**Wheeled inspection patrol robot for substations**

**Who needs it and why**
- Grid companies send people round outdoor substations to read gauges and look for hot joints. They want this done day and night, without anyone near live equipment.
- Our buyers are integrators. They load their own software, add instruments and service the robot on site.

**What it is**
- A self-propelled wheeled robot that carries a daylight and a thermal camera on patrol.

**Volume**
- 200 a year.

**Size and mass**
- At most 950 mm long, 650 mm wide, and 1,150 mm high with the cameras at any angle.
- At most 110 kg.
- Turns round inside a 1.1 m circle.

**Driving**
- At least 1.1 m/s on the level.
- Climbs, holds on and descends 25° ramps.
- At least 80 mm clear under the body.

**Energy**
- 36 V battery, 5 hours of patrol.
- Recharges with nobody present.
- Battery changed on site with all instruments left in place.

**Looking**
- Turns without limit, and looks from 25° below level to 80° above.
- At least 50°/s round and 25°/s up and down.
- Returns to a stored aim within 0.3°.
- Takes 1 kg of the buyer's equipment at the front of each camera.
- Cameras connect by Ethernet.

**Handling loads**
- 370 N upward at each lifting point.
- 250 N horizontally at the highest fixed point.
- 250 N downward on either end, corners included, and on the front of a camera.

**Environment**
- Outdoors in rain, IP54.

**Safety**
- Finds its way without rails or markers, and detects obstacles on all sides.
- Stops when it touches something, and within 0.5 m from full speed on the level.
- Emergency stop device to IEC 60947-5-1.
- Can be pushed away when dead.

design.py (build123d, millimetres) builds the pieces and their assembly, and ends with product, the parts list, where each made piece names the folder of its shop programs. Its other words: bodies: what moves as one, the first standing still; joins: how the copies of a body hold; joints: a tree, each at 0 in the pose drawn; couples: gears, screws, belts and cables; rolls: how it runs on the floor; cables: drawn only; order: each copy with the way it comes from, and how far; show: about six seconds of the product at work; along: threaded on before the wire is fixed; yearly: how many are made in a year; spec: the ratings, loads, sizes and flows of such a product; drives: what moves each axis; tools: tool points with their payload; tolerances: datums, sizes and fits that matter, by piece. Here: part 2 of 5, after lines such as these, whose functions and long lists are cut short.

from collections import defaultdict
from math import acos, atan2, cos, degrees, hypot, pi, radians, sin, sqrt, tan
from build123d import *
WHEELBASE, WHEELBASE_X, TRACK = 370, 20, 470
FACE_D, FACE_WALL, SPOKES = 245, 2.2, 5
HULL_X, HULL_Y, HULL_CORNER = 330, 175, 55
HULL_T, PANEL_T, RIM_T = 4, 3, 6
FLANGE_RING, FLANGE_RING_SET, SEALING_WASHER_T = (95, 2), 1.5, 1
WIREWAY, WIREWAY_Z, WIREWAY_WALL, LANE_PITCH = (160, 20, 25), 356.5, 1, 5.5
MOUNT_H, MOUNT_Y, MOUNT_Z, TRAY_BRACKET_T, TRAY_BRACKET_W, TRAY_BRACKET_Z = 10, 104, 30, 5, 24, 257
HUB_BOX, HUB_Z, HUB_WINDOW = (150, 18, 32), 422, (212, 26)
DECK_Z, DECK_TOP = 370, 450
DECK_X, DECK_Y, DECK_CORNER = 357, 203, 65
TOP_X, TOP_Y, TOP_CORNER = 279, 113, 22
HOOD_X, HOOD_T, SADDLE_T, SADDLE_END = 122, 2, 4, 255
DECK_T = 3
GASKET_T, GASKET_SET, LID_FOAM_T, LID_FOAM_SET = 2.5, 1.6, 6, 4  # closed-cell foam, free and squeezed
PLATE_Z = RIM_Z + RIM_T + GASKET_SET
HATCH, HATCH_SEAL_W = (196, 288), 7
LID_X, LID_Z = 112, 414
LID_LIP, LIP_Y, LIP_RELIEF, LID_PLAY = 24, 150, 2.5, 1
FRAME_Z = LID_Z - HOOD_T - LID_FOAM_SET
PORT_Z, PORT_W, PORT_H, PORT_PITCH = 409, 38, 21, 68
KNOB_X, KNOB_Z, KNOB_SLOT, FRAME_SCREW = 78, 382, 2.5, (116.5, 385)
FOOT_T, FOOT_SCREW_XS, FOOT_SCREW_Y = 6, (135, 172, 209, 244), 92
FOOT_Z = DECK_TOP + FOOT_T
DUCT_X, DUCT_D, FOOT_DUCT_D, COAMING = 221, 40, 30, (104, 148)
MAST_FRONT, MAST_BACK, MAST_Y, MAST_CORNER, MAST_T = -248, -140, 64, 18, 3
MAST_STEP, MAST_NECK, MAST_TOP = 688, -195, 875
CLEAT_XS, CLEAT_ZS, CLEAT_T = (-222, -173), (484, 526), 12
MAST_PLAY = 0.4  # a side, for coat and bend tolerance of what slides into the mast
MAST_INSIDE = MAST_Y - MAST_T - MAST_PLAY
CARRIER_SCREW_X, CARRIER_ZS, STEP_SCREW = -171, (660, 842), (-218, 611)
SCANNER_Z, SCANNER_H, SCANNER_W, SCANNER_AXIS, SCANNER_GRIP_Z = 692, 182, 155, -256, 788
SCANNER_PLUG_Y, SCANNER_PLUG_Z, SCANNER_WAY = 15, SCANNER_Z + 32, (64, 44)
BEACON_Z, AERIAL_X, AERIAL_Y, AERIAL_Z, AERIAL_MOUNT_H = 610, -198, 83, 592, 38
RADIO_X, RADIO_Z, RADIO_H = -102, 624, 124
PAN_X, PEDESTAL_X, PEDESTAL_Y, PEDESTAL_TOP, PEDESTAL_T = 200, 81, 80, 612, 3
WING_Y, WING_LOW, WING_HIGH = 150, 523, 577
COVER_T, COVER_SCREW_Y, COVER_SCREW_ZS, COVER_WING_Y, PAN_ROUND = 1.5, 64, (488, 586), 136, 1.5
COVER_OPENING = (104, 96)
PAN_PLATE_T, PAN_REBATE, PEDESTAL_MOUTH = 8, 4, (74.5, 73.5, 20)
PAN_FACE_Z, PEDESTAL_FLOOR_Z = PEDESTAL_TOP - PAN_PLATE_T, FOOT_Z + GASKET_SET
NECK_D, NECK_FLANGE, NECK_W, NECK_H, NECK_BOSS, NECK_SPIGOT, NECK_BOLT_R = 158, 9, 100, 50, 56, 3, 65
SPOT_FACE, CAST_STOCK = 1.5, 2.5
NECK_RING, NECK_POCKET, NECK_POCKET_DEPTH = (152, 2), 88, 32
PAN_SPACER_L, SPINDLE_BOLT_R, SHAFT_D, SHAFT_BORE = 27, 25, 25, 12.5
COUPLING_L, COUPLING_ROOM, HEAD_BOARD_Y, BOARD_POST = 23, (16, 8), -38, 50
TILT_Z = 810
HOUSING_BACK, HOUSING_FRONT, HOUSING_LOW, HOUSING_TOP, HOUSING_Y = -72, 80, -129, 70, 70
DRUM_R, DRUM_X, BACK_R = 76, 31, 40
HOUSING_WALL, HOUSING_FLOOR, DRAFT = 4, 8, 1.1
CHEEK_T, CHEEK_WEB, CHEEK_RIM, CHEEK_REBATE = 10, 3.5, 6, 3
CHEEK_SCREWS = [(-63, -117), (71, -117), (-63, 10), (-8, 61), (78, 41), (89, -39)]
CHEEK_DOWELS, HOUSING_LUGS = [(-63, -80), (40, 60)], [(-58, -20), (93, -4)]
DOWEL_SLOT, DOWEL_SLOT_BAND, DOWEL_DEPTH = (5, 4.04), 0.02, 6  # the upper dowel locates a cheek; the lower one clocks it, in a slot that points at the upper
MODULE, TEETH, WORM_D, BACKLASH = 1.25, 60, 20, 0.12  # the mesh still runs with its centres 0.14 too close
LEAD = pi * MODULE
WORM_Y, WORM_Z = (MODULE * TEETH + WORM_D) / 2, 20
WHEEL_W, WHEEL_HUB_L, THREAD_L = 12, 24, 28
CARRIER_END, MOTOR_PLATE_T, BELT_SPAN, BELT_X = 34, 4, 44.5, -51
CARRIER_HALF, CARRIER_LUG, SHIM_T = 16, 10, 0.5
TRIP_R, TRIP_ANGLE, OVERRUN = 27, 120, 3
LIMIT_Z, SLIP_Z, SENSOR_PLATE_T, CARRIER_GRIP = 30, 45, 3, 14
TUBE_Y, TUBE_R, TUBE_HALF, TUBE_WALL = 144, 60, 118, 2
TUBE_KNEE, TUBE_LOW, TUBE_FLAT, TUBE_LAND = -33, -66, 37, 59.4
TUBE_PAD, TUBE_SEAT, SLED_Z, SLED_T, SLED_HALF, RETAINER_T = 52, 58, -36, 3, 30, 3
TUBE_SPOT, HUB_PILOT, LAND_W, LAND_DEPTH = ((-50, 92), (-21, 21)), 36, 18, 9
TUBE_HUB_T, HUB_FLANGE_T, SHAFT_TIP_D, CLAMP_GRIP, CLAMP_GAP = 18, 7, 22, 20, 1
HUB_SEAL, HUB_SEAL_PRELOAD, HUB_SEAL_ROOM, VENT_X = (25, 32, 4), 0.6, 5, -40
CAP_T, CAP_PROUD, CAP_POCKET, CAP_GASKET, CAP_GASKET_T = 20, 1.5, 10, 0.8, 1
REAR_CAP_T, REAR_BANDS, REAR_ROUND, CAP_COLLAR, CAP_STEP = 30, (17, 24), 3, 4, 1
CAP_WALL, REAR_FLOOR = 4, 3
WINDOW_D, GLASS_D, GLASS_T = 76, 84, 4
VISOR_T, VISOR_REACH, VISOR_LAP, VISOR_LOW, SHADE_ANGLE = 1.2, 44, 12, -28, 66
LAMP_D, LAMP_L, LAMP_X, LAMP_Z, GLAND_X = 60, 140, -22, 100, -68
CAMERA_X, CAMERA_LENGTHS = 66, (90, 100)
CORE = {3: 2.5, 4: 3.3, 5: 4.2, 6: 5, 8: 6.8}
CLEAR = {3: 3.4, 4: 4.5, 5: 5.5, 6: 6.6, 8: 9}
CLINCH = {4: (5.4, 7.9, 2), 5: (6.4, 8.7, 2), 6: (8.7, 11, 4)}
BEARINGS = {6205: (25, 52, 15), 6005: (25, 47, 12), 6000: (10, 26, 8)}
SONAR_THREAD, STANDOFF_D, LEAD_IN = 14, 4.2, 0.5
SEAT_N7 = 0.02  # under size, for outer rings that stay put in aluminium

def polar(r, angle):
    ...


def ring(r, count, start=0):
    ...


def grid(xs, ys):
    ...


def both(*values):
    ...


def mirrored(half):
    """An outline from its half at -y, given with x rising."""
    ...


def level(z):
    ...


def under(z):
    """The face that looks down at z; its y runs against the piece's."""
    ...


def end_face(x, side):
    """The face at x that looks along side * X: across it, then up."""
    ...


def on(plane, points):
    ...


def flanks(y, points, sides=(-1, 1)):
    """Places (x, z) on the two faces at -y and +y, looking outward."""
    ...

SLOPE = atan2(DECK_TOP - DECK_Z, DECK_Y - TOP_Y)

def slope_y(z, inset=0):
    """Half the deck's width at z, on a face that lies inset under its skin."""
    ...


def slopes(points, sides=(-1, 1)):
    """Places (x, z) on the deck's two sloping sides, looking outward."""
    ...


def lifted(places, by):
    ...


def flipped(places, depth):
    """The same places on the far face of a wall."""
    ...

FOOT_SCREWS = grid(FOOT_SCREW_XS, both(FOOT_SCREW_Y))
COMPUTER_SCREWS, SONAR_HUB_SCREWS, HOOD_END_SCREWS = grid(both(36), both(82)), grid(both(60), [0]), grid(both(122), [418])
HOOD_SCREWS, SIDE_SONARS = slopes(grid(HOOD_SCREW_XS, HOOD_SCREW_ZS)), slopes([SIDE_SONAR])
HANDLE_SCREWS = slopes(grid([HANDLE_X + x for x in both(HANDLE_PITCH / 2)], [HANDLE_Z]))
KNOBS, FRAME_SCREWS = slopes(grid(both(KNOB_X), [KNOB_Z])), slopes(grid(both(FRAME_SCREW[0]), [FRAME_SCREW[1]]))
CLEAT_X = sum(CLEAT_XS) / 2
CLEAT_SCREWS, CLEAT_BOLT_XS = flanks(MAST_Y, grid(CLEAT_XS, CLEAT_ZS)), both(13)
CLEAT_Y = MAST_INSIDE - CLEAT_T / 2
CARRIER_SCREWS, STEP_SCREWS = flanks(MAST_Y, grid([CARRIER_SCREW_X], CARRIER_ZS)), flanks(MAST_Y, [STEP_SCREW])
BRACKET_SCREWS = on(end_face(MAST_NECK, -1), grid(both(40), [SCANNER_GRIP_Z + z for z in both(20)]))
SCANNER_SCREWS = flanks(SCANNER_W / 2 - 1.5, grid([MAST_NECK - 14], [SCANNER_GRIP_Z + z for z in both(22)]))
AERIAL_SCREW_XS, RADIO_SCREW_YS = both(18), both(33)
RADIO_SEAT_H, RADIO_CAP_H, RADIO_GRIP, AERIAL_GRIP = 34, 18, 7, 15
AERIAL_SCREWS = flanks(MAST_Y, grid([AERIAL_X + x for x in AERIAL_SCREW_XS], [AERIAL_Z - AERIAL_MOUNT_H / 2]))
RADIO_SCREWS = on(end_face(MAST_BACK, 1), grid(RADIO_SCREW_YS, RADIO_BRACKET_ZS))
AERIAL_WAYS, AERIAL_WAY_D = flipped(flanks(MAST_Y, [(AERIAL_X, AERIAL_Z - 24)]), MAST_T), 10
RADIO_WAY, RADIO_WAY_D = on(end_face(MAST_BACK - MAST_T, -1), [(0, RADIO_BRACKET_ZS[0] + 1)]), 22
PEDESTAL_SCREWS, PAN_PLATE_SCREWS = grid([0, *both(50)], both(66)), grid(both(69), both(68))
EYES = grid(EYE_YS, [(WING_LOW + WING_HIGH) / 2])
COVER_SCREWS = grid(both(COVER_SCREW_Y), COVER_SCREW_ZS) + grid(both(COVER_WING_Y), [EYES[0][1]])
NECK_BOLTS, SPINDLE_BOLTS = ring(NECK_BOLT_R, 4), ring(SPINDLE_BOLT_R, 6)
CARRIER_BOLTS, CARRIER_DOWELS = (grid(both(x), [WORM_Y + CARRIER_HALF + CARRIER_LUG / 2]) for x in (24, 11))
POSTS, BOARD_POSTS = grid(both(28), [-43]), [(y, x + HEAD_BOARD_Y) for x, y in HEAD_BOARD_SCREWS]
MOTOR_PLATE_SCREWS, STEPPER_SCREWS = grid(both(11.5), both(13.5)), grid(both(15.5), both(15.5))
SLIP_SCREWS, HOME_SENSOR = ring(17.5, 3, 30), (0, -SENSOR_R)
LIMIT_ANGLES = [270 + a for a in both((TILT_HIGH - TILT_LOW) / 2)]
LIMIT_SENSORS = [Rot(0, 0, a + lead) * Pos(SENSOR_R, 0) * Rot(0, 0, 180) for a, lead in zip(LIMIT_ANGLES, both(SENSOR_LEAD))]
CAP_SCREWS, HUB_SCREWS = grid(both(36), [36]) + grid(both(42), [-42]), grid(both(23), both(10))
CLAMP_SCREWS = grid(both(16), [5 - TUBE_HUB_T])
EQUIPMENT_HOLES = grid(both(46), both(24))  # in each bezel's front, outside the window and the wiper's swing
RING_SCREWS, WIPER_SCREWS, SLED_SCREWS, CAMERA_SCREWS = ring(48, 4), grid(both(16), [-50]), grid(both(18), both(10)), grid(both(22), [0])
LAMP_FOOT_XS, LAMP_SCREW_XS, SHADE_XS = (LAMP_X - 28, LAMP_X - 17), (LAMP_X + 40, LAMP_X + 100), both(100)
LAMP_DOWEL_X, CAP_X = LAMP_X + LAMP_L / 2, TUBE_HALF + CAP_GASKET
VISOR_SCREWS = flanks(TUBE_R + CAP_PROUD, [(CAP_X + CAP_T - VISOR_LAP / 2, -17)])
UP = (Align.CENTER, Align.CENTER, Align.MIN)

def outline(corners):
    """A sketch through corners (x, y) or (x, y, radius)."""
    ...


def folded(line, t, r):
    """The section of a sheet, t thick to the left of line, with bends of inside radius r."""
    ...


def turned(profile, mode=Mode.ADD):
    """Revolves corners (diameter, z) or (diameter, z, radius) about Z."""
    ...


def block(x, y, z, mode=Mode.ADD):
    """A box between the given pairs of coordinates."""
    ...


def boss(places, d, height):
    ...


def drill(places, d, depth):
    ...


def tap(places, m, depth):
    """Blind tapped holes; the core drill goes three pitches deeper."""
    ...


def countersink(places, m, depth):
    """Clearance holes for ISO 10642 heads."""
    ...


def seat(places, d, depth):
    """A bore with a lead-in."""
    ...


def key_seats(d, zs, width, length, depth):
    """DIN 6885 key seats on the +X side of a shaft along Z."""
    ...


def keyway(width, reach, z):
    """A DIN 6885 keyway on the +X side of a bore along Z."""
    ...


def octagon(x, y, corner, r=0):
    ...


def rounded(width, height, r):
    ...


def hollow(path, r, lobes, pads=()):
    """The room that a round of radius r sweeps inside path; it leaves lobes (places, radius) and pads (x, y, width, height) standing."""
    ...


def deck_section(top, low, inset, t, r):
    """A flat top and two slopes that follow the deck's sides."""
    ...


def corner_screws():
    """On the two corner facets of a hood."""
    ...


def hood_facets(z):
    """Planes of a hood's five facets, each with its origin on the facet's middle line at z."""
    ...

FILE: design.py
def make_hood():
    """The five sloping facets of a deck end, folded from one strip."""
    facets = hood_facets(PORT_Z)
    with BuildPart() as form:
        block((HOOD_X, DECK_X + 1), both(DECK_Y + 1), (DECK_Z, DECK_TOP))
        for facet in facets:
            split(bisect_by=facet, keep=Keep.BOTTOM)
        fillet([e for e in form.edges() if e.center().X > HOOD_X + 1 and e.bounding_box().size.Z > 1], 2 + HOOD_T)
    skin = Shell([f for f in form.faces() if 0.1 < f.normal_at().Z < 0.9])
    with BuildPart() as hood:
        add(Solid.thicken(skin, -HOOD_T))
        with BuildSketch(*[at for k in (1, 2, 3) for at in on(facets[k], grid([0, *both(PORT_PITCH)] if k == 2 else [0], [0]))]):
            Ellipse(PORT_W / 2, PORT_H)
            split(bisect_by=Plane.XZ, keep=Keep.BOTTOM)
        extrude(amount=-HOOD_T, mode=Mode.SUBTRACT)
        drill(HOOD_SCREWS + corner_screws(), CLEAR[3], HOOD_T)
        drill(HANDLE_SCREWS, CLEAR[5], HOOD_T)
        drill(SIDE_SONARS, SONAR_THREAD + 0.6, HOOD_T)
    return hood.part


def top_outline(inset, back=HOOD_X, front=TOP_X):
    x, y, corner = front - inset, TOP_Y - inset, TOP_CORNER - 0.6 * inset
    return outline(mirrored([(back, -y), (x - corner, -y, 4), (x, corner - y, 4)]))


def make_hood_top():
    with BuildPart() as top:
        extrude(top_outline(1.5), HOOD_T)
        drill(on(level(HOOD_T), FOOT_SCREWS), CLEAR[5], HOOD_T)
        drill(on(level(HOOD_T), [(DUCT_X, 0)]), 36, HOOD_T)
    return top.part


def make_hood_end():
    """Closes the step between a hood and the hatch. The sonar hub is screwed to its back, and draws out with it over the hatch."""
    low, top = FRAME_Z + 0.6, DECK_TOP - 0.4
    with BuildPart() as end:
        extrude(outline([(-slope_y(low), low), (slope_y(low), low), (slope_y(top), top), (-slope_y(top), top)]), HOOD_T)
        drill(on(level(HOOD_T), HOOD_END_SCREWS + [(x, y + HUB_Z) for x, y in SONAR_HUB_SCREWS]), CLEAR[3], HOOD_T)
    return end.part


def foot_plate(*ends):
    extrude(top_outline(0, *ends), FOOT_T)
    countersink(on(level(FOOT_T), FOOT_SCREWS), 5, FOOT_T)
    drill(on(level(FOOT_T), [(DUCT_X, 0)]), FOOT_DUCT_D, FOOT_T)


def make_mast_foot():
    with BuildPart() as foot:
        foot_plate()
        countersink(on(under(0), grid([x - CLEAT_X for x in CLEAT_BOLT_XS], both(CLEAT_Y))), 6, FOOT_T)
    return foot.part


def make_head_plinth():
    """As long as the pedestal, so that its gasket bears all round."""
    with BuildPart() as plinth:
        foot_plate(PAN_X - PEDESTAL_X, PAN_X + PEDESTAL_X)
        drill(on(level(FOOT_T), [(PAN_X + x, y) for x, y in PEDESTAL_SCREWS]), 5, FOOT_T)
    return plinth.part


def end_lips(x, top, low):
    """Folds both ends of a flat top down at x, each between two reliefs."""
    root = x - 2.5 * HOOD_T
    for side, end in ((1, Rot(0, 0, 0)), (-1, Rot(0, 0, 180))):
        block((side * root, side * HOOD_X), both(LIP_Y + LIP_RELIEF), (top - HOOD_T, top), Mode.SUBTRACT)
        extrude(end * (Plane.XZ * folded([(x, low), (x, top), (root, top)], HOOD_T, 2)), LIP_Y, both=True)


def make_hatch_frame():
    """Joins the two deck ends under the lid, and lifts out between them. Its end lips stand on the deck plate, and bear the lid's gasket."""
    with BuildPart() as frame:
        extrude(deck_section(FRAME_Z, DECK_Z + 2, 0, HOOD_T, 2), HOOD_X - 0.5, both=True)
        for x in both(HOOD_X):  # its ends step back to pass the hoods and the pedestal
            for side, at in zip((1, -1), slopes([(x, DECK_Z + 30)])):
                with Locations(at):
                    Box(7, 60, 30, align=(Align.CENTER, Align.MIN if side > 0 else Align.MAX, Align.CENTER), mode=Mode.SUBTRACT)
        end_lips(LID_X - HOOD_T - LID_PLAY, FRAME_Z, PLATE_Z + DECK_T)
        extrude(level(FRAME_Z) * rounded(*HATCH, 3), -HOOD_T, mode=Mode.SUBTRACT)
        drill(FRAME_SCREWS, CLEAR[3], HOOD_T)
        drill(KNOBS, CLINCH[6][0], HOOD_T)
    return frame.part


def make_lid_gasket():
    with BuildPart() as gasket:
        extrude(rounded(*[size + 2 * HATCH_SEAL_W for size in HATCH], 7) - rounded(*HATCH, 3), LID_FOAM_T)
    return gasket.part


def make_lid():
    """Its end lips keep it straight on the foam, and shed the rain outside the frame. Its holes run down the slope, so that the knobs start while it still stands high."""
    with BuildPart() as lid:
        extrude(deck_section(LID_Z, DECK_Z - 1, -HOOD_T, HOOD_T, 2), LID_X, both=True)
        end_lips(LID_X, LID_Z, LID_Z - LID_LIP)
        with BuildSketch(*slopes(grid(both(KNOB_X), [KNOB_Z - KNOB_SLOT / 2 * sin(SLOPE)]))):
            SlotCenterToCenter(KNOB_SLOT, 7, rotation=90)
        extrude(amount=HOOD_T, mode=Mode.SUBTRACT)
    return lid.part


# ---------------------------------------------------------------- mast

def make_mast():
    """Back and sides; the sides step back under the scanner."""
    front = MAST_FRONT + MAST_CORNER
    with BuildPart() as mast:
        line = mirrored([(front, -MAST_Y), (MAST_BACK - MAST_CORNER, -MAST_Y), (MAST_BACK, MAST_CORNER - MAST_Y)])
        extrude(level(FOOT_Z) * folded(line, MAST_T, 4), MAST_TOP - MAST_T - FOOT_Z)
        block((front, MAST_NECK), both(MAST_Y), (MAST_STEP, MAST_TOP), Mode.SUBTRACT)
        drill(CLEAT_SCREWS, CLEAR[5], MAST_T)
        drill(CARRIER_SCREWS + STEP_SCREWS, CLEAR[4], MAST_T)
        drill(AERIAL_SCREWS + RADIO_SCREWS, CLINCH[4][0], MAST_T)
        drill(AERIAL_WAYS, AERIAL_WAY_D, MAST_T)
        drill(RADIO_WAY, RADIO_WAY_D, MAST_T)
    return mast.part


def make_mast_front():
    short = MAST_T / 2
    with BuildPart() as front:
        line = mirrored([(MAST_FRONT + MAST_CORNER - short, MAST_Y - short), (MAST_FRONT, MAST_Y - MAST_CORNER)])
        extrude(level(FOOT_Z) * folded(line, MAST_T, 4), MAST_STEP - FOOT_Z)
        drill(on(end_face(MAST_FRONT, -1), [(0, BEACON_Z)]), 22.5, MAST_T)
    return front.part


def make_mast_step():
    """Closes the mast under the scanner."""
    y, front, nose = MAST_INSIDE, MAST_FRONT + MAST_CORNER + 1, MAST_FRONT + MAST_T + 0.4
    with BuildPart() as step:
        section = folded([(y, STEP_SCREW[1] - 10), (y, MAST_STEP), (-y, MAST_STEP), (-y, STEP_SCREW[1] - 10)], MAST_T, 4)
        extrude(Plane.YZ.offset(front) * section, MAST_NECK - 0.4 - front)
        extrude(level(MAST_STEP) * outline(mirrored([(nose, 17 - y, 4), (nose + 6, 11 - y), (front, 11 - y)])), MAST_T, dir=(0, 0, -1))
        drill(lifted(STEP_SCREWS, -MAST_T - MAST_PLAY), CLINCH[4][0], MAST_T)
    return step.part


def make_scanner_carrier():
    """The front of the upper mast."""
    y, back, low = MAST_INSIDE, CARRIER_SCREW_X + 9, CARRIER_ZS[0] - 12
    with BuildPart() as carrier:
        extrude(level(low) * folded([(back, y), (MAST_NECK, y), (MAST_NECK, -y), (back, -y)], MAST_T, 4), MAST_TOP - MAST_T - low)
        drill(lifted(CARRIER_SCREWS, -MAST_T - MAST_PLAY), CLINCH[4][0], MAST_T)
        drill(BRACKET_SCREWS, CLINCH[5][0], MAST_T)
        extrude(end_face(MAST_NECK, -1) * Pos(0, SCANNER_PLUG_Z) * rounded(*SCANNER_WAY, 8), -MAST_T, mode=Mode.SUBTRACT)  # both angled M12 plugs pass it
    return carrier.part


def make_mast_cap():
    """Its tongue roofs the scanner's body."""
    tongue = SCANNER_W / 2 - 1.5
    with BuildPart() as cap:
        extrude(outline(mirrored([(MAST_NECK - 17, -tongue, 2), (MAST_NECK, -tongue, 2), (MAST_NECK, -MAST_Y, 1),
                                  (MAST_BACK - MAST_CORNER, -MAST_Y, 7), (MAST_BACK, MAST_CORNER - MAST_Y, 7)])), MAST_T)
    return cap.part


def make_cleat():
    """Stands on the foot inside the mast"""
    with BuildPart() as cleat:
        Box(CLEAT_XS[1] - CLEAT_XS[0] + 14, CLEAT_T, CLEAT_ZS[1] + 10 - FOOT_Z, align=UP)
        drill(flanks(CLEAT_T / 2, grid([x - CLEAT_X for x in CLEAT_XS], [z - FOOT_Z for z in CLEAT_ZS]), [1]), 5, CLEAT_T)
        tap(on(under(0), grid(CLEAT_BOLT_XS, [0])), 6, 16)
    return cleat.part


def make_scanner_bracket():
    y, tip = SCANNER_W / 2 + 1.5, MAST_NECK - 21
    with BuildPart() as bracket:
        extrude(level(SCANNER_GRIP_Z) * folded([(tip, -y), (MAST_NECK, -y), (MAST_NECK, y), (tip, y)], MAST_T, 3.8), 33, both=True)
        drill(lifted(BRACKET_SCREWS, MAST_T), CLEAR[5], MAST_T)
        drill(lifted(SCANNER_SCREWS, MAST_T), CLEAR[5], MAST_T)
    return bracket.part


def make_aerial_mount():
    """Its back lies on the mast at y = 0, its top at z = 0."""
    depth, reach = 36, AERIAL_Y - MAST_Y
    screws = flanks(depth, grid(AERIAL_SCREW_XS, [-AERIAL_MOUNT_H / 2]), [-1])
    with BuildPart() as mount:
        extrude(outline([(-31, 0), (-31, -depth, 8), (31, -depth, 8), (31, 0)]), -AERIAL_MOUNT_H)
        extrude(Plane.XZ * Pos(0, -21) * rounded(18, 22, 6), depth - 8, mode=Mode.SUBTRACT)  # room for the plug
        drill(on(level(0), [(0, -reach)]), 8, 10)
        drill(screws, CLEAR[4], depth)
        drill(screws, 8, depth - AERIAL_GRIP)
    return mount.part


def radio_bracket(height, reach):
    """A wedge on the back of the mast, at x = 0; the radio stands between two of them."""
    extrude(outline(mirrored([(0, -44), (10, -44), (reach, -17, 6)])), height)
    screws = on(end_face(reach, 1), grid(RADIO_SCREW_YS, [height / 2]))
    drill(screws, CLEAR[4], reach)
    drill(screws, 8, reach - RADIO_GRIP)


def make_radio_seat():
    x = RADIO_X - MAST_BACK
    with BuildPart() as bracket:
        radio_bracket(RADIO_SEAT_H, x + 14)
        drill(on(end_face(0, -1), [(0, RADIO_SEAT_H / 2 + 1)]), RADIO_WAY_D + 4, 24)  # cable way
        extrude(level(RADIO_SEAT_H) * Pos(x - 13, 0) * rounded(20, 22, 6), -24, mode=Mode.SUBTRACT)
        drill(on(level(RADIO_SEAT_H), grid([x + 5], both(10))), CLEAR[4], RADIO_SEAT_H)
    return bracket.part


def make_radio_cap():
    x = RADIO_X - MAST_BACK
    with BuildPart() as bracket:
        radio_bracket(RADIO_CAP_H, x + 27)
        seat(on(under(0), [(x, 0)]), 20, 6)  # takes the radio's spigot
    return bracket.part


# ---------------------------------------------------------------- pedestal and pan axis

def pedestal_line():
    """One side of the pedestal with its wing, as (y, z) from the bottom."""
    return [(PEDESTAL_Y, PEDESTAL_FLOOR_Z + PEDESTAL_T), (PEDESTAL_Y, WING_LOW), (WING_Y, WING_LOW), (WING_Y, WING_HIGH), (PEDESTAL_Y, WING_HIGH), (PEDESTAL_Y, PAN_FACE_Z - RIM_T)]


def pedestal_wall(line):
    with BuildPart() as wall:
        extrude(Plane.YZ * folded(line, PEDESTAL_T, 4), PEDESTAL_X - PEDESTAL_T, both=True)
    return wall.part


def make_pedestal_side():
    return pedestal_wall([*pedestal_line()[:2], (WING_Y - PEDESTAL_T, WING_LOW)])


def make_pedestal_wing():
    return pedestal_wall(pedestal_line()[2:])


def pedestal_end(t=PEDESTAL_T):
    half = [(*p, r) for p, r in zip(pedestal_line(), (0, 4, 0, 4 + PEDESTAL_T, 4, 0))]
    extrude(outline(half + [(-y, z, r) for y, z, r in reversed(half)]), t)


def make_pedestal_back():
    with BuildPart() as back:
        pedestal_end()
        extrude(Pos(0, sum(COVER_SCREW_ZS) / 2) * rounded(*COVER_OPENING, 10), PEDESTAL_T, mode=Mode.SUBTRACT)
        drill(on(level(PEDESTAL_T), COVER_SCREWS), 3, PEDESTAL_T)
    return back.part


def make_pedestal_cover():
    """Behind it a hand reaches the head board's plugs and the slip ring."""
    with BuildPart() as cover:
        pedestal_end(COVER_T)
        drill(on(level(COVER_T), COVER_SCREWS), CLEAR[3], COVER_T)
    return cover.part


def make_pedestal_front():
    with BuildPart() as front:
        pedestal_end()
        drill(on(level(PEDESTAL_T), EYES), SONAR_THREAD, PEDESTAL_T)
    return front.part


def pedestal_frame(t, hole):
    extrude(rounded(2 * PEDESTAL_X, 2 * PEDESTAL_Y, 1) - rounded(132, 112, 10), t)
    drill(on(level(t), PEDESTAL_SCREWS), hole, t)


def make_pedestal_floor():
    """Seal-welded under the walls, and screwed to the plinth from inside"""
    with BuildPart() as floor:
        pedestal_frame(PEDESTAL_T, CLEAR[5])
    return floor.part


def make_pedestal_gasket():
    """A washer in each hole limits its squeeze"""
    with BuildPart() as gasket:
        pedestal_frame(GASKET_T, 11.6)
    return gasket.part


def pan_outline(inset=0):
    """The pedestal from below, across it first."""
    return rounded(2 * (PEDESTAL_Y - inset), 2 * (PEDESTAL_X - inset), 1 + inset)


def make_pedestal_rim():
    """Seal-welded on the walls; the pan drive and the head board pass through it"""
    along, across, corner = PEDESTAL_MOUTH
    with BuildPart() as rim:
        extrude(pan_outline() - octagon(across, along, corner, 4), RIM_T)
        drill(on(level(RIM_T), PAN_PLATE_SCREWS), 5, RIM_T)
    return rim.part


def make_pan_gasket():
    with BuildPart() as gasket:
        extrude(pan_outline() - pan_outline(PAN_REBATE), GASKET_T)
    return gasket.part


def make_pan_plate():
    """The pedestal's lid: it laps over the rim, with a gasket in its rebate. The pan drive hangs on its face z = 0, and Z points down."""
    with BuildPart() as plate:
        extrude(rounded(2 * PEDESTAL_Y, 2 * PEDESTAL_X, 2), -PAN_PLATE_T)
        fillet(plate.edges().group_by(Axis.Z)[0], PAN_ROUND)
        extrude(pan_outline() - pan_outline(PAN_REBATE), -GASKET_SET, mode=Mode.SUBTRACT)
        drill([Pos(0, 0, 0)], 41, PAN_PLATE_T)
        seat(on(under(-PAN_PLATE_T), [(0, 0)]), 60, NECK_SPIGOT)
        drill(on(level(0), NECK_BOLTS), 6, PAN_PLATE_T)
        drill(on(level(0), CARRIER_BOLTS + POSTS), 5, PAN_PLATE_T)
        drill(on(level(0), CARRIER_DOWELS), 4, PAN_PLATE_T)
        countersink(on(under(-PAN_PLATE_T), PAN_PLATE_SCREWS), 5, PAN_PLATE_T)
    return plate.part


def neck_casting(stock):
    """Round flange and square tower, with machining stock on the flange's underside, its rim and the top."""
    with BuildPart() as neck:
        low = -NECK_SPIGOT - stock if stock else 0
        turned([(0, low), (NECK_D + 2.5 * stock, low), (NECK_D + 2 * stock, NECK_FLANGE), (0, NECK_FLANGE)])
        extrude(level(NECK_FLANGE) * rounded(NECK_W, NECK_W, 16), NECK_H - NECK_FLANGE, taper=2)
        fillet([e for e in neck.edges() if abs(e.center().Z - NECK_FLANGE) < 0.01 and e.length < NECK_W], 5)
        fillet(neck.edges().group_by(Axis.Z)[-1], 4)
        with Locations((0, 0, NECK_H)):
            Cone(33, 33 - (NECK_BOSS + stock - NECK_H) * 0.1, NECK_BOSS + stock - NECK_H, align=UP)
        fillet(neck.edges().filter_by(GeomType.CIRCLE).filter_by(lambda e: e.is_closed and abs(e.center().Z - NECK_H) < 0.01), 3)
    return neck.part


def make_neck():
    """Holds two 6005 bearings and a 30 x 42 x 7 lip seal; an O-ring lies in the rebate of its flange."""
    with BuildPart() as neck:
        add(neck_casting(0))
        boss([Pos(0, 0, -NECK_SPIGOT)], 59.95, NECK_SPIGOT)
        chamfer(neck.edges().group_by(Axis.Z)[0], LEAD_IN)
        extrude(hollow(rounded(NECK_POCKET - 12, NECK_POCKET - 12, 6), 6, [([(0, 0)], 31)]), NECK_POCKET_DEPTH, mode=Mode.SUBTRACT)
        turned([(NECK_RING[0], 0), (NECK_D + 1, 0), (NECK_D + 1, FLANGE_RING_SET), (NECK_RING[0], FLANGE_RING_SET)], Mode.SUBTRACT)
        seat(on(under(-NECK_SPIGOT), [(0, 0)]), 47, 24 + PAN_SPACER_L)
        seat([Pos(0, 0, NECK_BOSS)], 42, NECK_BOSS)
        drill(on(level(NECK_FLANGE), NECK_BOLTS), CLEAR[6], NECK_FLANGE)
        drill(on(level(NECK_FLANGE + 3), NECK_BOLTS), 16, 3 + SPOT_FACE)
    return neck.part


SPINDLE_COLLAR = NECK_SPIGOT - PAN_PLATE_T - 24 - PAN_SPACER_L
SKIRT_Z, SKIRT_T = TILT_Z + HOUSING_LOW, 3
SPINDLE_FLANGE = PAN_FACE_Z - SKIRT_Z + SKIRT_T
HUB_END_Z = WORM_Z + WHEEL_HUB_L / 2
SPINDLE_END = HUB_END_Z + 9


def make_spindle():
    """Hollow pan shaft, Z down: pilot, flange, seal land, bearing seats, keyed wheel seat, M25 x 1.5, and room for the slip ring's sleeve to bend"""
    top, end, flange, (room, depth) = SPINDLE_FLANGE - 9, SPINDLE_END, SPINDLE_FLANGE + 8, COUPLING_ROOM
    with BuildPart() as spindle:
        turned([(SHAFT_BORE + 2, top), (19, top), (19.97, top + 0.5), (19.97, SPINDLE_FLANGE), (64, SPINDLE_FLANGE), (64, flange), (30, flange),
                (30, SPINDLE_COLLAR - 1), (28.8, SPINDLE_COLLAR), (SHAFT_D, SPINDLE_COLLAR), (SHAFT_D, HUB_END_Z - 2), (22.6, HUB_END_Z - 2),
                (22.6, HUB_END_Z + 1), (SHAFT_D, HUB_END_Z + 1), (SHAFT_D, end - 1), (SHAFT_D - 2, end),
                (room + 1, end), (room, end - 0.5), (room, end - depth), (SHAFT_BORE, end - depth - 2), (SHAFT_BORE, top + 1)])
        key_seats(SHAFT_D, [WORM_Z - 1], 8, 16, 4)
        countersink(on(level(flange), SPINDLE_BOLTS), 4, 8)
    return spindle.part


def make_rain_skirt():
    with BuildPart() as skirt:
        turned([(20.1, 0), (99, 0), (100, -0.5), (100, -15), (94, -15), (94, -SKIRT_T), (20.1, -SKIRT_T)])
        drill(on(level(0), SPINDLE_BOLTS), CLEAR[4], SKIRT_T)
    return skirt.part

def make_slip_plate():
    """Holds the slip ring, the home sensor and the head board"""
    half = [(20, -53, 4), (36, -73, 4), (52, -73, 4), (52, -3, 4), (20, 23, 10)]
    with BuildPart() as plate:
        extrude(outline(half + [(-x, y, r) for x, y, r in reversed(half)]), SENSOR_PLATE_T)
        drill([Pos(0, 0, SENSOR_PLATE_T)], 16, SENSOR_PLATE_T)
        drill(on(level(SENSOR_PLATE_T), POSTS), CLEAR[5], SENSOR_PLATE_T)
        drill(on(level(SENSOR_PLATE_T), [*SLIP_SCREWS, *BOARD_POSTS, HOME_SENSOR]), 3, SENSOR_PLATE_T)
    return plate.part


# ---------------------------------------------------------------- worm drive, the same for pan and tilt

def make_worm():
    """Single start, right hand, between two 6000 bearings; its flanks are polished, and run in synthetic gear grease"""
    tip, root, half = WORM_D / 2 + MODULE, WORM_D / 2 - 1.25 * MODULE, THREAD_L / 2
    shoulder, end, flank = CARRIER_END - 8, BELT_X - 5, tan(radians(20))
    widths = [(r, LEAD / 4 + (r - WORM_D / 2) * flank) for r in (root, tip + 0.3)]
    with BuildPart() as worm:
        turned([(0, end), (7, end), (7.98, end + 0.5), (7.98, -CARRIER_END - 1), (9, -CARRIER_END - 1), (10, -CARRIER_END - 0.5), (10, -shoulder), (14, -shoulder), (14, -half),
                (2 * tip, -half), (2 * tip, half), (14, half), (14, shoulder), (10, shoulder), (10, CARRIER_END), (9, CARRIER_END + 0.5), (0, CARRIER_END + 0.5)])
        groove = Plane.XZ * outline([(r, -w) for r, w in widths] + [(r, w) for r, w in reversed(widths)])
        turn = Solid.sweep(groove.face(), Wire([Edge.make_helix(LEAD, LEAD, WORM_D / 2)]), is_frenet=True)
        for k in range(-4, 4):
            add(Pos(0, 0, k * LEAD) * turn, mode=Mode.SUBTRACT)
        block((3.5, 5), both(4), (end, -CARRIER_END - 4), Mode.SUBTRACT)
    return worm.part


def tooth_gap(z):
    """The gap on +Y of the worm wheel, z off its middle plane: the envelope of the worm's thread."""
    pitch, flank = MODULE * TEETH / 2, tan(radians(20))
    low, high = WORM_D / 2 - sqrt((WORM_D / 2 + 1.5 * MODULE) ** 2 - z ** 2), 1.3 * MODULE + z ** 2 / 30

    def point(side, height):
        reach = WORM_D / 2 - height
        r = hypot(reach, z)
        x = side * (LEAD / 4 + BACKLASH / 2 - (r - WORM_D / 2) * flank) - LEAD * atan2(z, reach) / (2 * pi)
        contact = -height / (side * flank * reach / r - LEAD * z / (2 * pi * r ** 2))
        return *polar(hypot(contact, pitch + height), 90 - degrees(atan2(contact, pitch + height) - (contact - x) / pitch)), z

    left, right = ([point(side, height) for height in (low, (low + high) / 2, high)] for side in (-1, 1))
    return Wire([Edge.make_three_point_arc(*left), Edge.make_line(left[-1], right[-1]), Edge.make_three_point_arc(*right[::-1]), Edge.make_line(right[0], left[0])])


def make_worm_wheel():
    """GB/T 10085, throated: its teeth wrap the worm and bear on it along a line"""
    end, half, tip, root = WHEEL_HUB_L / 2, WHEEL_W / 2, MODULE * (TEETH + 2), MODULE * (TEETH - 8)
    gap = Solid.make_loft([tooth_gap(k * (half + 0.2) / 2) for k in range(-2, 3)])
    with BuildPart() as wheel:
        turned([(0, -end), (31.6, -end), (38, 3.2 - end), (38, -2), (root, -2), (root + 2, -half), (tip + 2, -half), (tip + 2, -4.4), (tip - 1.5, 0, 8), (tip + 2, 4.4), (tip + 2, half),
                (38, half), (38, end - 3.2), (31.6, end), (0, end)])
        add([Rot(0, 0, 360 * (k + 0.5) / TEETH) * gap for k in range(TEETH)], mode=Mode.SUBTRACT)
        seat([Pos(0, 0, end), under(-end).location], SHAFT_D - 0.02, WHEEL_HUB_L)
        keyway(8, SHAFT_D / 2 + 3.2, (-end, end))
        drill(on(level(half), [polar(TRIP_R, TRIP_ANGLE)]), 6, WHEEL_W)
    return wheel.part


CARRIER_MOUTH = Plane((-CARRIER_END, WORM_Y, WORM_Z), x_dir=(0, 1, 0), z_dir=(-1, 0, 0))


def make_worm_carrier():
    """The worm's bearings slide into its H7 bore against a shim; two dowels in its lug fix the mesh and take the worm's thrust"""
    length, back = (-CARRIER_END, CARRIER_END + 4), WORM_Y + CARRIER_HALF
    with BuildPart() as carrier:
        block(length, (WORM_Y - CARRIER_HALF, back), (0, 2 * WORM_Z))
        block(length, (back, back + CARRIER_LUG), (0, CARRIER_GRIP))
        seat([CARRIER_MOUTH.location], 26, 2 * CARRIER_END + SHIM_T)
        drill([CARRIER_MOUTH.location], 21, 2 * CARRIER_END + 4)
        extrude(Plane.XZ.offset(CARRIER_HALF - WORM_Y) * Pos(0, WORM_Z) * rounded(50, 18, 4.5), -14, mode=Mode.SUBTRACT)
        tap(on(CARRIER_MOUTH, MOTOR_PLATE_SCREWS), 3, 8)
        drill(on(level(CARRIER_GRIP), CARRIER_BOLTS), CLEAR[5], CARRIER_GRIP)
        drill(on(level(CARRIER_GRIP), CARRIER_DOWELS), 4, CARRIER_GRIP)
    return carrier.part


def make_motor_plate():
    """Retains the worm's bearings; its slots tension the belt; NEMA 17 face"""
    with BuildPart() as plate:
        with BuildSketch():
            add(outline([(-22, 19, 4), (22, 19, 4), (22, -BELT_SPAN - 23, 4), (-22, -BELT_SPAN - 23, 4)]))
            Circle(10.5, mode=Mode.SUBTRACT)
            with Locations(*MOTOR_PLATE_SCREWS):
                Circle(CLEAR[3] / 2, mode=Mode.SUBTRACT)
            with Locations((0, -BELT_SPAN)):
                SlotCenterToCenter(2, 22.3, rotation=90, mode=Mode.SUBTRACT)
                with Locations(*STEPPER_SCREWS):
                    SlotCenterToCenter(2, CLEAR[3], rotation=90, mode=Mode.SUBTRACT)
        extrude(amount=MOTOR_PLATE_T)
    return plate.part


def make_limit_plate():
    """The trip pin runs in its slot, whose ends are the hard stops of the tilt axis"""
    with BuildPart() as plate:
        with BuildSketch():
            add(outline([(-50, -4, 4), (50, -4, 4), (50, -28, 8), (32, -51, 8), (-32, -51, 8), (-50, -28, 8)]))
            Circle(19.5, mode=Mode.SUBTRACT)
            start, sweep_angle = LIMIT_ANGLES[0] - OVERRUN + 1, LIMIT_ANGLES[1] - LIMIT_ANGLES[0] + 2 * OVERRUN - 2
            SlotArc(Edge.make_circle(TRIP_R, start_angle=start, end_angle=start + sweep_angle), 7, mode=Mode.SUBTRACT)
        extrude(amount=SENSOR_PLATE_T)
        drill(on(level(SENSOR_PLATE_T), POSTS), CLEAR[5], SENSOR_PLATE_T)
        drill(lifted(LIMIT_SENSORS, SENSOR_PLATE_T), 3, SENSOR_PLATE_T)
    return plate.part


# ---------------------------------------------------------------- tilt housing; its sketches are (x, z) about the tilt axis

def housing_outline(inset, floor):
    drum_z, r = HOUSING_TOP - DRUM_R, DRUM_R - inset
    with BuildSketch() as sketch:
        add(outline([(HOUSING_BACK + inset, HOUSING_LOW + floor), (HOUSING_FRONT - inset, HOUSING_LOW + floor), (HOUSING_FRONT - inset, drum_z),
                     (DRUM_X, HOUSING_TOP - inset), (HOUSING_BACK + inset, HOUSING_TOP - inset, BACK_R - inset)]))
        with Locations((DRUM_X, drum_z)):
            Circle(r)
        fillet(sketch.vertices().filter_by(lambda v: v.Y < drum_z - r / 2), 6 if inset > 0 else 4)
    return sketch.sketch


def housing_room():
    return hollow(housing_outline(HOUSING_WALL + 4, HOUSING_FLOOR + 4), 4, [(CHEEK_SCREWS + CHEEK_DOWELS, 6.5)])


def housing_casting(stock):
    """A sleeve, parted at y = 0 and drafted to both open ends; stock lies on the ends and under the floor."""
    lean = tan(radians(DRAFT))
    with BuildPart() as casting:
        skin = housing_outline(-HOUSING_Y * lean, -2 * HOUSING_Y * lean - stock)
        extrude(Plane.XZ * skin, HOUSING_Y + stock, taper=DRAFT)
        extrude(Plane.XZ.offset(HOUSING_Y + stock) * housing_room(), -HOUSING_Y - stock, taper=DRAFT, mode=Mode.SUBTRACT)
        with Locations(*flanks(0, HOUSING_LUGS, [-1])):  # lugs for the fixture and for cable ties
            Cone(12, 11.5, 4, align=UP)
        mirror(about=Plane.XZ)
    return casting.part


def make_tilt_housing():
    with BuildPart() as housing:
        add(housing_casting(CAST_STOCK))
        block(both(200), both(HOUSING_Y), (HOUSING_LOW, 200), Mode.INTERSECT)
        tap(flanks(HOUSING_Y, CHEEK_SCREWS), 4, 12)
        drill(flanks(4, HOUSING_LUGS, [1]), CLEAR[6], 8)
        drill(flanks(HOUSING_Y, CHEEK_DOWELS), 4, 9)
        seat([under(HOUSING_LOW).location], 20, HOUSING_FLOOR + 4)
        drill(on(under(HOUSING_LOW), SPINDLE_BOLTS), 4, HOUSING_FLOOR + 4)
    return housing.part


def cheek_rebate():
    return housing_outline(0, 0) - housing_outline(CHEEK_REBATE, CHEEK_REBATE)


def make_cheek_gasket():
    with BuildPart() as gasket:
        extrude(cheek_rebate(), CAP_GASKET_T, dir=(0, 0, 1))
    return gasket.part


def dowel_slot(side):
    """The mouth of a cheek's slot; its X points at the dowel hole."""
    lower, upper = (Vector(x, side * z) for x, z in CHEEK_DOWELS)
    return Plane(lower, x_dir=upper - lower, z_dir=(0, 0, 1))


def cheek(plate, side, bearing_seat, lobes=(), pads=()):
    """Z points into the housing; a 6005 bearing sits in the boss and a 25 x 40 x 5 lip seal outside it. The inside is pocketed down to a web."""
    face = under(0) if side < 0 else level(0)
    screws, dowels = (on(level(0), [(x, side * z) for x, z in points]) for points in (CHEEK_SCREWS, CHEEK_DOWELS))
    pocket = hollow(housing_outline(CHEEK_RIM + 6.5, CHEEK_RIM + 6.5), 6.5, [(CHEEK_SCREWS + CHEEK_DOWELS, 6.5), ([(0, 0)], 30), *lobes], pads)
    extrude(face * housing_outline(0, 0), CHEEK_T, dir=(0, 0, -1))
    fillet(plate.edges().group_by(Axis.Z)[0], 3)
    extrude(face * cheek_rebate(), CAP_GASKET, dir=(0, 0, -1), mode=Mode.SUBTRACT)
    extrude(face * pocket, CHEEK_T - CHEEK_WEB, dir=(0, 0, -1), mode=Mode.SUBTRACT)
    boss([Pos(0, 0, 0)], 56, 8)
    seat([Pos(0, 0, 8)], bearing_seat, 12)
    seat([under(-CHEEK_T).location], 40, CHEEK_T)
    countersink(flipped(screws, CHEEK_T), 4, CHEEK_T)
    drill(dowels[1:], 4, DOWEL_DEPTH)
    with BuildSketch(dowel_slot(side)) as slot:
        SlotOverall(*DOWEL_SLOT)
    extrude(slot.sketch, -DOWEL_DEPTH, mode=Mode.SUBTRACT)


def make_drive_cheek():
    carrier = (2, -WORM_Y - CARRIER_LUG / 2, 2 * CARRIER_END + 4, 2 * CARRIER_HALF + CARRIER_LUG + 2)
    with BuildPart() as plate:
        cheek(plate, -1, 47 - SEAT_N7, [([(x, -y) for x, y in POSTS], 7)], [carrier])
        for d, depth in ((5, 7.3), (CORE[5], 8.6)):  # blind, cut with a bottoming tap
            drill(on(level(0), CARRIER_BOLTS + POSTS), d, depth)
        drill(on(level(0), CARRIER_DOWELS), 4, 6.5)
    return plate.part


def make_idle_cheek():
    """The housing's service cover: its H7 seat slides off the bearing."""
    with BuildPart() as plate:
        cheek(plate, 1, 47)
    return plate.part


SHAFT_SHOULDER, SHAFT_END = TUBE_Y - TUBE_SEAT, TUBE_Y - TUBE_PAD + TUBE_HUB_T
TIP_KEYS, WHEEL_KEY, SHAFT_WINDOW = both((SHAFT_SHOULDER + SHAFT_END) / 2), WORM_Z - HOUSING_Y, 38


def make_tilt_shaft():
    """Hollow; the camera cables enter by the window and leave at both ends, where each tube's hub stops on a shoulder"""
    collar, tip = (HUB_END_Z - HOUSING_Y, HOUSING_Y - 8), SHAFT_TIP_D - 0.02
    end = [(SHAFT_D, SHAFT_SHOULDER - 1), (SHAFT_D - 0.8, SHAFT_SHOULDER), (tip, SHAFT_SHOULDER), (tip, SHAFT_END - 1.5), (tip - 2, SHAFT_END), (SHAFT_BORE + 2, SHAFT_END), (SHAFT_BORE, SHAFT_END - 1)]
    with BuildPart() as shaft:
        turned([*[(d, -z) for d, z in reversed(end)], (SHAFT_D, collar[0]), (30, collar[0]), (30, collar[1]), (SHAFT_D, collar[1]), *end])
        key_seats(SHAFT_D, [WHEEL_KEY], 8, 16, 4)
        key_seats(SHAFT_TIP_D, TIP_KEYS, 6, 18, 3.5)
        key_seats(SHAFT_D, [SHAFT_WINDOW], 10, 34, SHAFT_D / 2 - 2)
    return shaft.part


# ---------------------------------------------------------------- camera tubes; their sketches are (y, z)

def tube_outline(proud):
    r, slant = TUBE_R + proud, atan2(TUBE_KNEE - TUBE_LOW, TUBE_R - TUBE_FLAT)
    knee, flat = TUBE_KNEE - proud * tan((pi / 2 - slant) / 2), TUBE_FLAT + proud * tan(slant / 2)
    with BuildSketch() as sketch:
        Circle(r)
        split(bisect_by=Plane.XZ, keep=Keep.BOTTOM)
        add(outline([(-r, 0), (-r, knee, 7 + proud), (-flat, TUBE_LOW - proud, 7 + proud), (flat, TUBE_LOW - proud, 7 + proud), (r, knee, 7 + proud), (r, 0)]))
    return sketch.sketch


def tube_section(side):
    """The extrusion: a pad on that side for hub and sled, lobes for the cap screws and a land on top."""
    pads = [(side * TUBE_R, 0, 2 * (TUBE_R - TUBE_PAD), 44), (0, TUBE_R, LAND_W, 2 * LAND_DEPTH)]
    with BuildSketch() as section:
        add(tube_outline(0))
        add(hollow(tube_outline(-TUBE_WALL - 2.5), 2.5, [(CAP_SCREWS, 4.5)], pads), mode=Mode.SUBTRACT)
        with Locations((0, TUBE_LAND + 5)):
            Rectangle(40, 10, mode=Mode.SUBTRACT)
    return section.sketch


def tube_body(side):
    """The hub's seat lies on that side."""
    (back, front), (low, high) = TUBE_SPOT
    extrude(Plane.YZ * tube_section(side), TUBE_HALF, both=True)
    tap([at for s in (-1, 1) for at in on(end_face(s * TUBE_HALF, s), CAP_SCREWS)], 4, 12)
    extrude(Plane(flanks(TUBE_SEAT, [((back + front) / 2, 0)], [side])[0]) * rounded(front - back, high - low, 7), TUBE_R - TUBE_SEAT, mode=Mode.SUBTRACT)
    seat(flanks(TUBE_SEAT, [(0, 0)], [side]), HUB_PILOT, TUBE_SEAT - TUBE_PAD)
    drill(flanks(TUBE_SEAT, HUB_SCREWS + [(CAMERA_X + x, z) for x, z in SLED_SCREWS], [side]), CLEAR[4], TUBE_SEAT - TUBE_PAD)
    drill(flanks(TUBE_SEAT, [(VENT_X, 0)], [side]), 6, TUBE_SEAT - TUBE_PAD)  # M6 vent, in the lee of the tilt housing


def make_camera_tube():
    with BuildPart() as tube:
        tube_body(1)
        drill(on(level(TUBE_LAND), grid(LAMP_FOOT_XS, [0])), 4, LAND_DEPTH)
        drill(on(level(TUBE_LAND), [(LAMP_DOWEL_X, 0)]), 5, 5.5)
        drill(on(level(TUBE_LAND), [(GLAND_X, 0)]), 12, LAND_DEPTH)  # M12 x 1.5 gland
    return tube.part


def make_thermal_tube():
    with BuildPart() as tube:
        tube_body(-1)
        drill(on(level(TUBE_LAND), grid(SHADE_XS, [0])), 4, LAND_DEPTH)
    return tube.part


def make_tube_hub():
    """Keyed to the tilt shaft inside the tube; with its cap it is a split clamp that grips the shaft.
    Its pilot reaches over the shaft's shoulder, and holds a seal that shuts bore and keyway off from the weather"""
    shoulder = TUBE_SEAT - TUBE_PAD
    with BuildPart() as hub:
        extrude(rounded(60, 42, 6), -HUB_FLANGE_T)
        block((0, CLAMP_GRIP), both(21), (-TUBE_HUB_T, 0))
        boss([Pos(0, 0, 0)], HUB_PILOT - 0.05, shoulder + HUB_SEAL_ROOM)
        chamfer(hub.edges().group_by(Axis.Z)[-1], LEAD_IN)
        seat([Pos(0, 0, shoulder + HUB_SEAL_ROOM)], HUB_SEAL[1], HUB_SEAL_ROOM)
        seat([Pos(0, 0, shoulder)], SHAFT_TIP_D, 30)
        keyway(6, SHAFT_TIP_D / 2 + 2.8, (-TUBE_HUB_T, shoulder))
        drill(on(level(0), HUB_SCREWS), 4, HUB_FLANGE_T)
        drill(on(end_face(CLAMP_GRIP, 1), CLAMP_SCREWS), CLEAR[5], CLAMP_GRIP)
    return hub.part


def make_hub_cap():
    """Two screws draw it across the gap onto the shaft"""
    with BuildPart() as cap:
        block((-16, -CLAMP_GAP), both(21), (-TUBE_HUB_T, -HUB_FLANGE_T - 1))
        drill([Pos(0, 0, 0)], SHAFT_TIP_D, TUBE_HUB_T)
        drill(on(end_face(-CLAMP_GAP, 1), CLAMP_SCREWS), 5, 16)
    return cap.part


def cap_body(bands, depth):
    """Bezel or rear cap, from bands (from, to, how proud of the tube): z = 0 lies on the tube's gasket, and four pads limit its squeeze."""
    for start, end, proud in bands:
        extrude(level(start) * tube_outline(proud), end - start)
    extrude(hollow(tube_outline(CAP_PROUD - CAP_WALL - 4.2), 4.2, [(CAP_SCREWS, 6)]), depth, mode=Mode.SUBTRACT)
    boss(on(level(-CAP_GASKET), CAP_SCREWS), 8, CAP_GASKET)


def make_bezel():
    with BuildPart() as bezel:
        cap_body([(0, CAP_COLLAR, CAP_PROUD - CAP_STEP), (CAP_COLLAR, CAP_T, CAP_PROUD)], CAP_POCKET)
        seat([under(CAP_POCKET).location], GLASS_D + 1, GLASS_T + 2)
        seat([Pos(0, 0, CAP_T)], WINDOW_D, CAP_T)
        countersink(on(level(CAP_T), CAP_SCREWS), 4, CAP_T + CAP_GASKET)
        tap(flipped(on(level(CAP_POCKET), RING_SCREWS + WIPER_SCREWS), 0), 3, 7)
        tap([(Plane.YZ.offset(CAP_X).location.inverse() * at) for at in VISOR_SCREWS], 3, 6)
        tap(on(level(CAP_T), EQUIPMENT_HOLES), 4, 6)  # blind M4 threads for the buyer's equipment
    return bezel.part


def make_rear_cap():
    with BuildPart() as cap:
        edges = (0, *REAR_BANDS, REAR_CAP_T)
        cap_body([(*edges[k:k + 2], CAP_PROUD - k * CAP_STEP) for k in range(3)], REAR_CAP_T - REAR_FLOOR)
        fillet(cap.edges().group_by(Axis.Z)[-1], REAR_ROUND)
        countersink(on(level(REAR_CAP_T), CAP_SCREWS), 4, REAR_CAP_T + CAP_GASKET)
    return cap.part


def make_cap_gasket():
    with BuildPart() as gasket:
        with BuildSketch():
            add(tube_outline(0))
            add(tube_outline(-6), mode=Mode.SUBTRACT)
            with Locations(*CAP_SCREWS):
                Circle(6.8)
                Circle(4.1, mode=Mode.SUBTRACT)
        extrude(amount=CAP_GASKET_T)
    return gasket.part


def make_window_ring():
    with BuildPart() as retainer:
        with BuildSketch():
            Circle(GLASS_D / 2 + 1.5)
            with PolarLocations(0, 2, 0, 180):
                SlotCenterToCenter(2 * RING_SCREWS[0][0], 11)
            Circle(WINDOW_D / 2 - 1, mode=Mode.SUBTRACT)
        extrude(amount=RETAINER_T)
        drill(on(level(RETAINER_T), RING_SCREWS), CLEAR[3], RETAINER_T)
    return retainer.part


def make_sled():
    """An angle that carries a camera; four screws hold its upright against the tube's pad"""
    with BuildPart() as sled:
        extrude(Plane.YZ * folded([(-20, SLED_Z), (TUBE_PAD, SLED_Z), (TUBE_PAD, 19)], SLED_T, 3), SLED_HALF, both=True)
        drill(flanks(TUBE_PAD, SLED_SCREWS, [1]), CLINCH[4][0], SLED_T)
        drill(on(level(SLED_Z + SLED_T), CAMERA_SCREWS), CLEAR[4], SLED_T)
    return sled.part


def hoop(r, angle, leg):
    """A line over the top of the tube, angle to each side, with a straight leg at each end."""
    with BuildLine() as line:
        arc = CenterArc((0, 0), r, 90 - angle, 2 * angle)
        Line(arc @ 0, arc @ 0 - (arc % 0) * leg)
        Line(arc @ 1, arc @ 1 + (arc % 1) * leg)
    return Wire(line.edges())


def make_visor():
    """Rolled round the bezel and cut back toward its lower ends."""
    face, r = CAP_X + CAP_T, TUBE_R + CAP_PROUD
    skin = Shell.extrude(Plane.YZ.offset(face - VISOR_LAP) * hoop(r, 90, -VISOR_LOW), (VISOR_LAP + VISOR_REACH + 1, 0, 0))
    side_view = outline([(0, VISOR_LOW), (face + 1, VISOR_LOW), (face + VISOR_REACH, r + 1), (0, r + 1)])
    skin = skin & extrude(Plane.XZ * side_view, r + 1, both=True)
    with BuildPart() as visor:
        add(Solid.thicken(Shell(skin.faces()), -VISOR_T))
        drill(lifted(VISOR_SCREWS, VISOR_T), CLEAR[3], VISOR_T)
    return visor.part


def make_sunshade():
    r = TUBE_R + CAP_PROUD + 0.05
    with BuildPart() as shade:
        skin = Shell.extrude(Plane.YZ.offset(3 - TUBE_HALF) * hoop(r, SHADE_ANGLE, 7), (2 * TUBE_HALF - 6, 0, 0))
        add(Solid.thicken(skin, -VISOR_T))
        drill(on(level(r + 2), grid(SHADE_XS, [0])), CLEAR[4], 4)
    return shade.part


LAMP_FOOT_T = LAMP_Z - LAMP_D / 2 + 1 - TUBE_LAND


def make_lamp_foot():
    with BuildPart() as foot:
        extrude(outline(mirrored([(LAMP_FOOT_XS[0] - 7, -8, 4), (LAMP_X + LAMP_L - 24, -8, 4)])), LAMP_FOOT_T)
        drill(on(level(LAMP_FOOT_T), grid(LAMP_FOOT_XS, [0])), CLEAR[4], LAMP_FOOT_T)
        countersink(on(under(0), grid(LAMP_SCREW_XS, [0])), 4, LAMP_FOOT_T)
        drill(on(under(0), [(LAMP_DOWEL_X, 0)]), 5, 7)
    return foot.part


# ---------------------------------------------------------------- bought: standard parts

def hexagon(across, z0, z1, mode=Mode.ADD):
    extrude(level(z0) * outline(ring(across / sqrt(3), 6)), z1 - z0, mode=mode)


def shank(d, length):
    tip = min(0.12 * d, 0.6)
    return [(0, -length), (d - 2 * tip, -length), (d, tip - length)]


def make_cap_screw(d, length):
    head, key = {3: (5.5, 2.5), 4: (7, 3), 5: (8.5, 4), 6: (10, 5)}[d]
    with BuildPart() as screw:
        turned([*shank(d, length), (d, 0), (head, 0), (head, 0.9 * d), (0.9 * head, d), (0, d)])
        hexagon(key, 0.45 * d, d, Mode.SUBTRACT)
    return screw.part


def make_button_screw(d, length):
    head, key = {3: (5.7, 2), 4: (7.6, 2.5), 5: (9.5, 3), 6: (10.5, 4), 8: (14, 5)}[d]
    k = 0.55 * d
    with BuildPart() as screw:
        turned([*shank(d, length), (d, 0), (head, 0), (head, 0.15 * k), (0.9 * head, 0.42 * k), (0.7 * head, 0.78 * k), (0.42 * head, k), (0, k)])
        hexagon(key, 0.4 * k, k, Mode.SUBTRACT)
    return screw.part


def make_sunk_screw(d, length):
    with BuildPart() as screw:
        turned([*shank(d, length), (d, -0.62 * d), (2.24 * d, 0), (0, 0)])
        hexagon({4: 2.5, 5: 3, 6: 4}[d], -0.44 * d, 0, Mode.SUBTRACT)
    return screw.part


def make_set_screw(d, length):
    with BuildPart() as screw:
        turned([*shank(d, length), (d, 0), (0, 0)])
        hexagon(d / 2, -0.45 * d, 0, Mode.SUBTRACT)
    return screw.part


def make_nut(d, across, height):
    with BuildPart() as nut:
        hexagon(across, 0, height)
        drill([Pos(0, 0, height)], d, height)
    return nut.part


def make_axle_nut():
    """ISO 10511, M16 x 1.5."""
    with BuildPart() as nut:
        add(make_nut(16, 24, 14.8))
        turned([(16, 14.8), (22.6, 14.8), (19.2, 19.6), (16, 19.6)])
    return nut.part


def make_clinch_nut(d):
    neck, body, height = CLINCH[d]
    with BuildPart() as nut:
        turned([(d, -0.9), (neck, -0.9), (neck, 0), (body, 0), (body, height), (d, height)])
    return nut.part


def make_tube(bore, outside, length):
    with BuildPart() as tube:
        turned([(bore, 0), (outside, 0), (outside, length), (bore, length)])
    return tube.part


def make_dowel(d, length):
    with BuildPart() as pin:
        turned([(0, 0), (0.8 * d, 0), (d, 0.1 * d), (d, length - 0.1 * d), (0.8 * d, length), (0, length)])
    return pin.part


def make_post(d, length, stud):
    """Hexagon spacer, male and female."""
    with BuildPart() as post:
        hexagon({3: 5.5, 5: 8}[d], 0, length)
        boss([Pos(0, 0, -stud)], d, stud)
        drill([Pos(0, 0, length)], d, 10)
    return post.part


def make_key(width, height, length):
    with BuildPart() as key:
        with BuildSketch(Plane.YZ):
            SlotOverall(length, width, rotation=90)
        extrude(amount=height)
    return key.part


def make_locknut():
    """KMK5, M25 x 1.5, with its locking insert; z = 0 bears on the work."""
    with BuildPart() as nut:
        turned([(25, 0), (31.6, 0), (38, 1.8), (38, 9), (25, 9)])
        with PolarLocations(19, 4):
            Box(4, 5, 18, mode=Mode.SUBTRACT)
    return nut.part


def make_bearing_ring(number, outer):
    bore, outside, width = BEARINGS[number]
    middle, c = bore + 0.32 * (outside - bore), 0.3
    with BuildPart() as race:
        if outer:
            turned([(middle + 0.6, 0), (outside - 2 * c, 0), (outside, c), (outside, width - c), (outside - 2 * c, width), (middle + 0.6, width)])
        else:
            turned([(bore + 2 * c, 0), (middle, 0), (middle, width), (bore + 2 * c, width), (bore, width - c), (bore, c)])
    return race.part


def make_lip_seal(shaft, outside, width, preload=0):
    case, lip = min(4, (outside - shaft) / 3), shaft - preload
    with BuildPart() as seal:
        turned([(outside - case, 0), (outside, 0), (outside, width), (shaft + case / 2, width), (lip, 2), (lip, 1), (shaft + 0.75 * case, 1), (shaft + case, width - 1.5), (outside - case, width - 1.5)])
    return seal.part


def make_o_ring(bore, cord):
    with BuildPart() as seal:
        Torus((bore + cord) / 2, cord / 2)
    return seal.part


def make_grommet(hole, bore, wall):
    with BuildPart() as grommet:
        turned([(bore, -wall - 1.5), (hole + 2, -wall - 1.5), (hole + 2, -wall), (hole, -wall), (hole, 0), (hole + 3, 0), (hole + 3, 1.5), (bore, 1.5)])
    return grommet.part


def make_duct_seal(hole, wall, lanes):
    """Membrane grommet, pierced for its cables"""
    with BuildPart() as seal:
        add(make_grommet(hole, hole - 3, wall))
        boss([Pos(0, 0, -2)], hole - 2, 2)
        for x, y, d in lanes:
            drill([Pos(x, y, 0)], d, 2)
    return seal.part


def make_gland():
    with BuildPart() as gland:
        turned([(5, -8), (12, -8), (12, 5.5), (16.7, 5.5), (16.7, 16), (15.9, 17.1), (12, 22), (5, 22)])
        hexagon(15, 0, 3.5)
        drill([Pos(0, 0, 22)], 5, 30)
    return gland.part


def make_rubber_mount():
    with BuildPart() as mount:
        boss([Pos(0, 0, 0)], 15, MOUNT_H)
        boss([Pos(0, 0, -5)], 4, 5)
        drill([Pos(0, 0, MOUNT_H)], 4, 5)
    return mount.part


def make_vent():
    """Air passes a membrane under its cap"""
    with BuildPart() as vent:
        turned([*shank(6, 6), (6, 0), (0, 0)])
        hexagon(10, 0, 2.5)
        turned([(0, 2.5), (7, 2.5), (7, 3), (9.5, 3), (9.5, 4), (0, 4)])
        drill([under(-6).location], 3, 8)
    return vent.part


def make_wireway():
    """Leads the harness along a side wall, outside the pack's way. Its slots and snap-on cover are not drawn"""
    length, width, height = WIREWAY
    with BuildPart() as wireway:
        Box(length, width, height)
        Box(length, width - 2 * WIREWAY_WALL, height - 2 * WIREWAY_WALL, mode=Mode.SUBTRACT)
    return wireway.part


# ---------------------------------------------------------------- bought: running gear

RIM_D = FACE_D + 7
WHEEL_MID = TRACK / 2 - HULL_Y
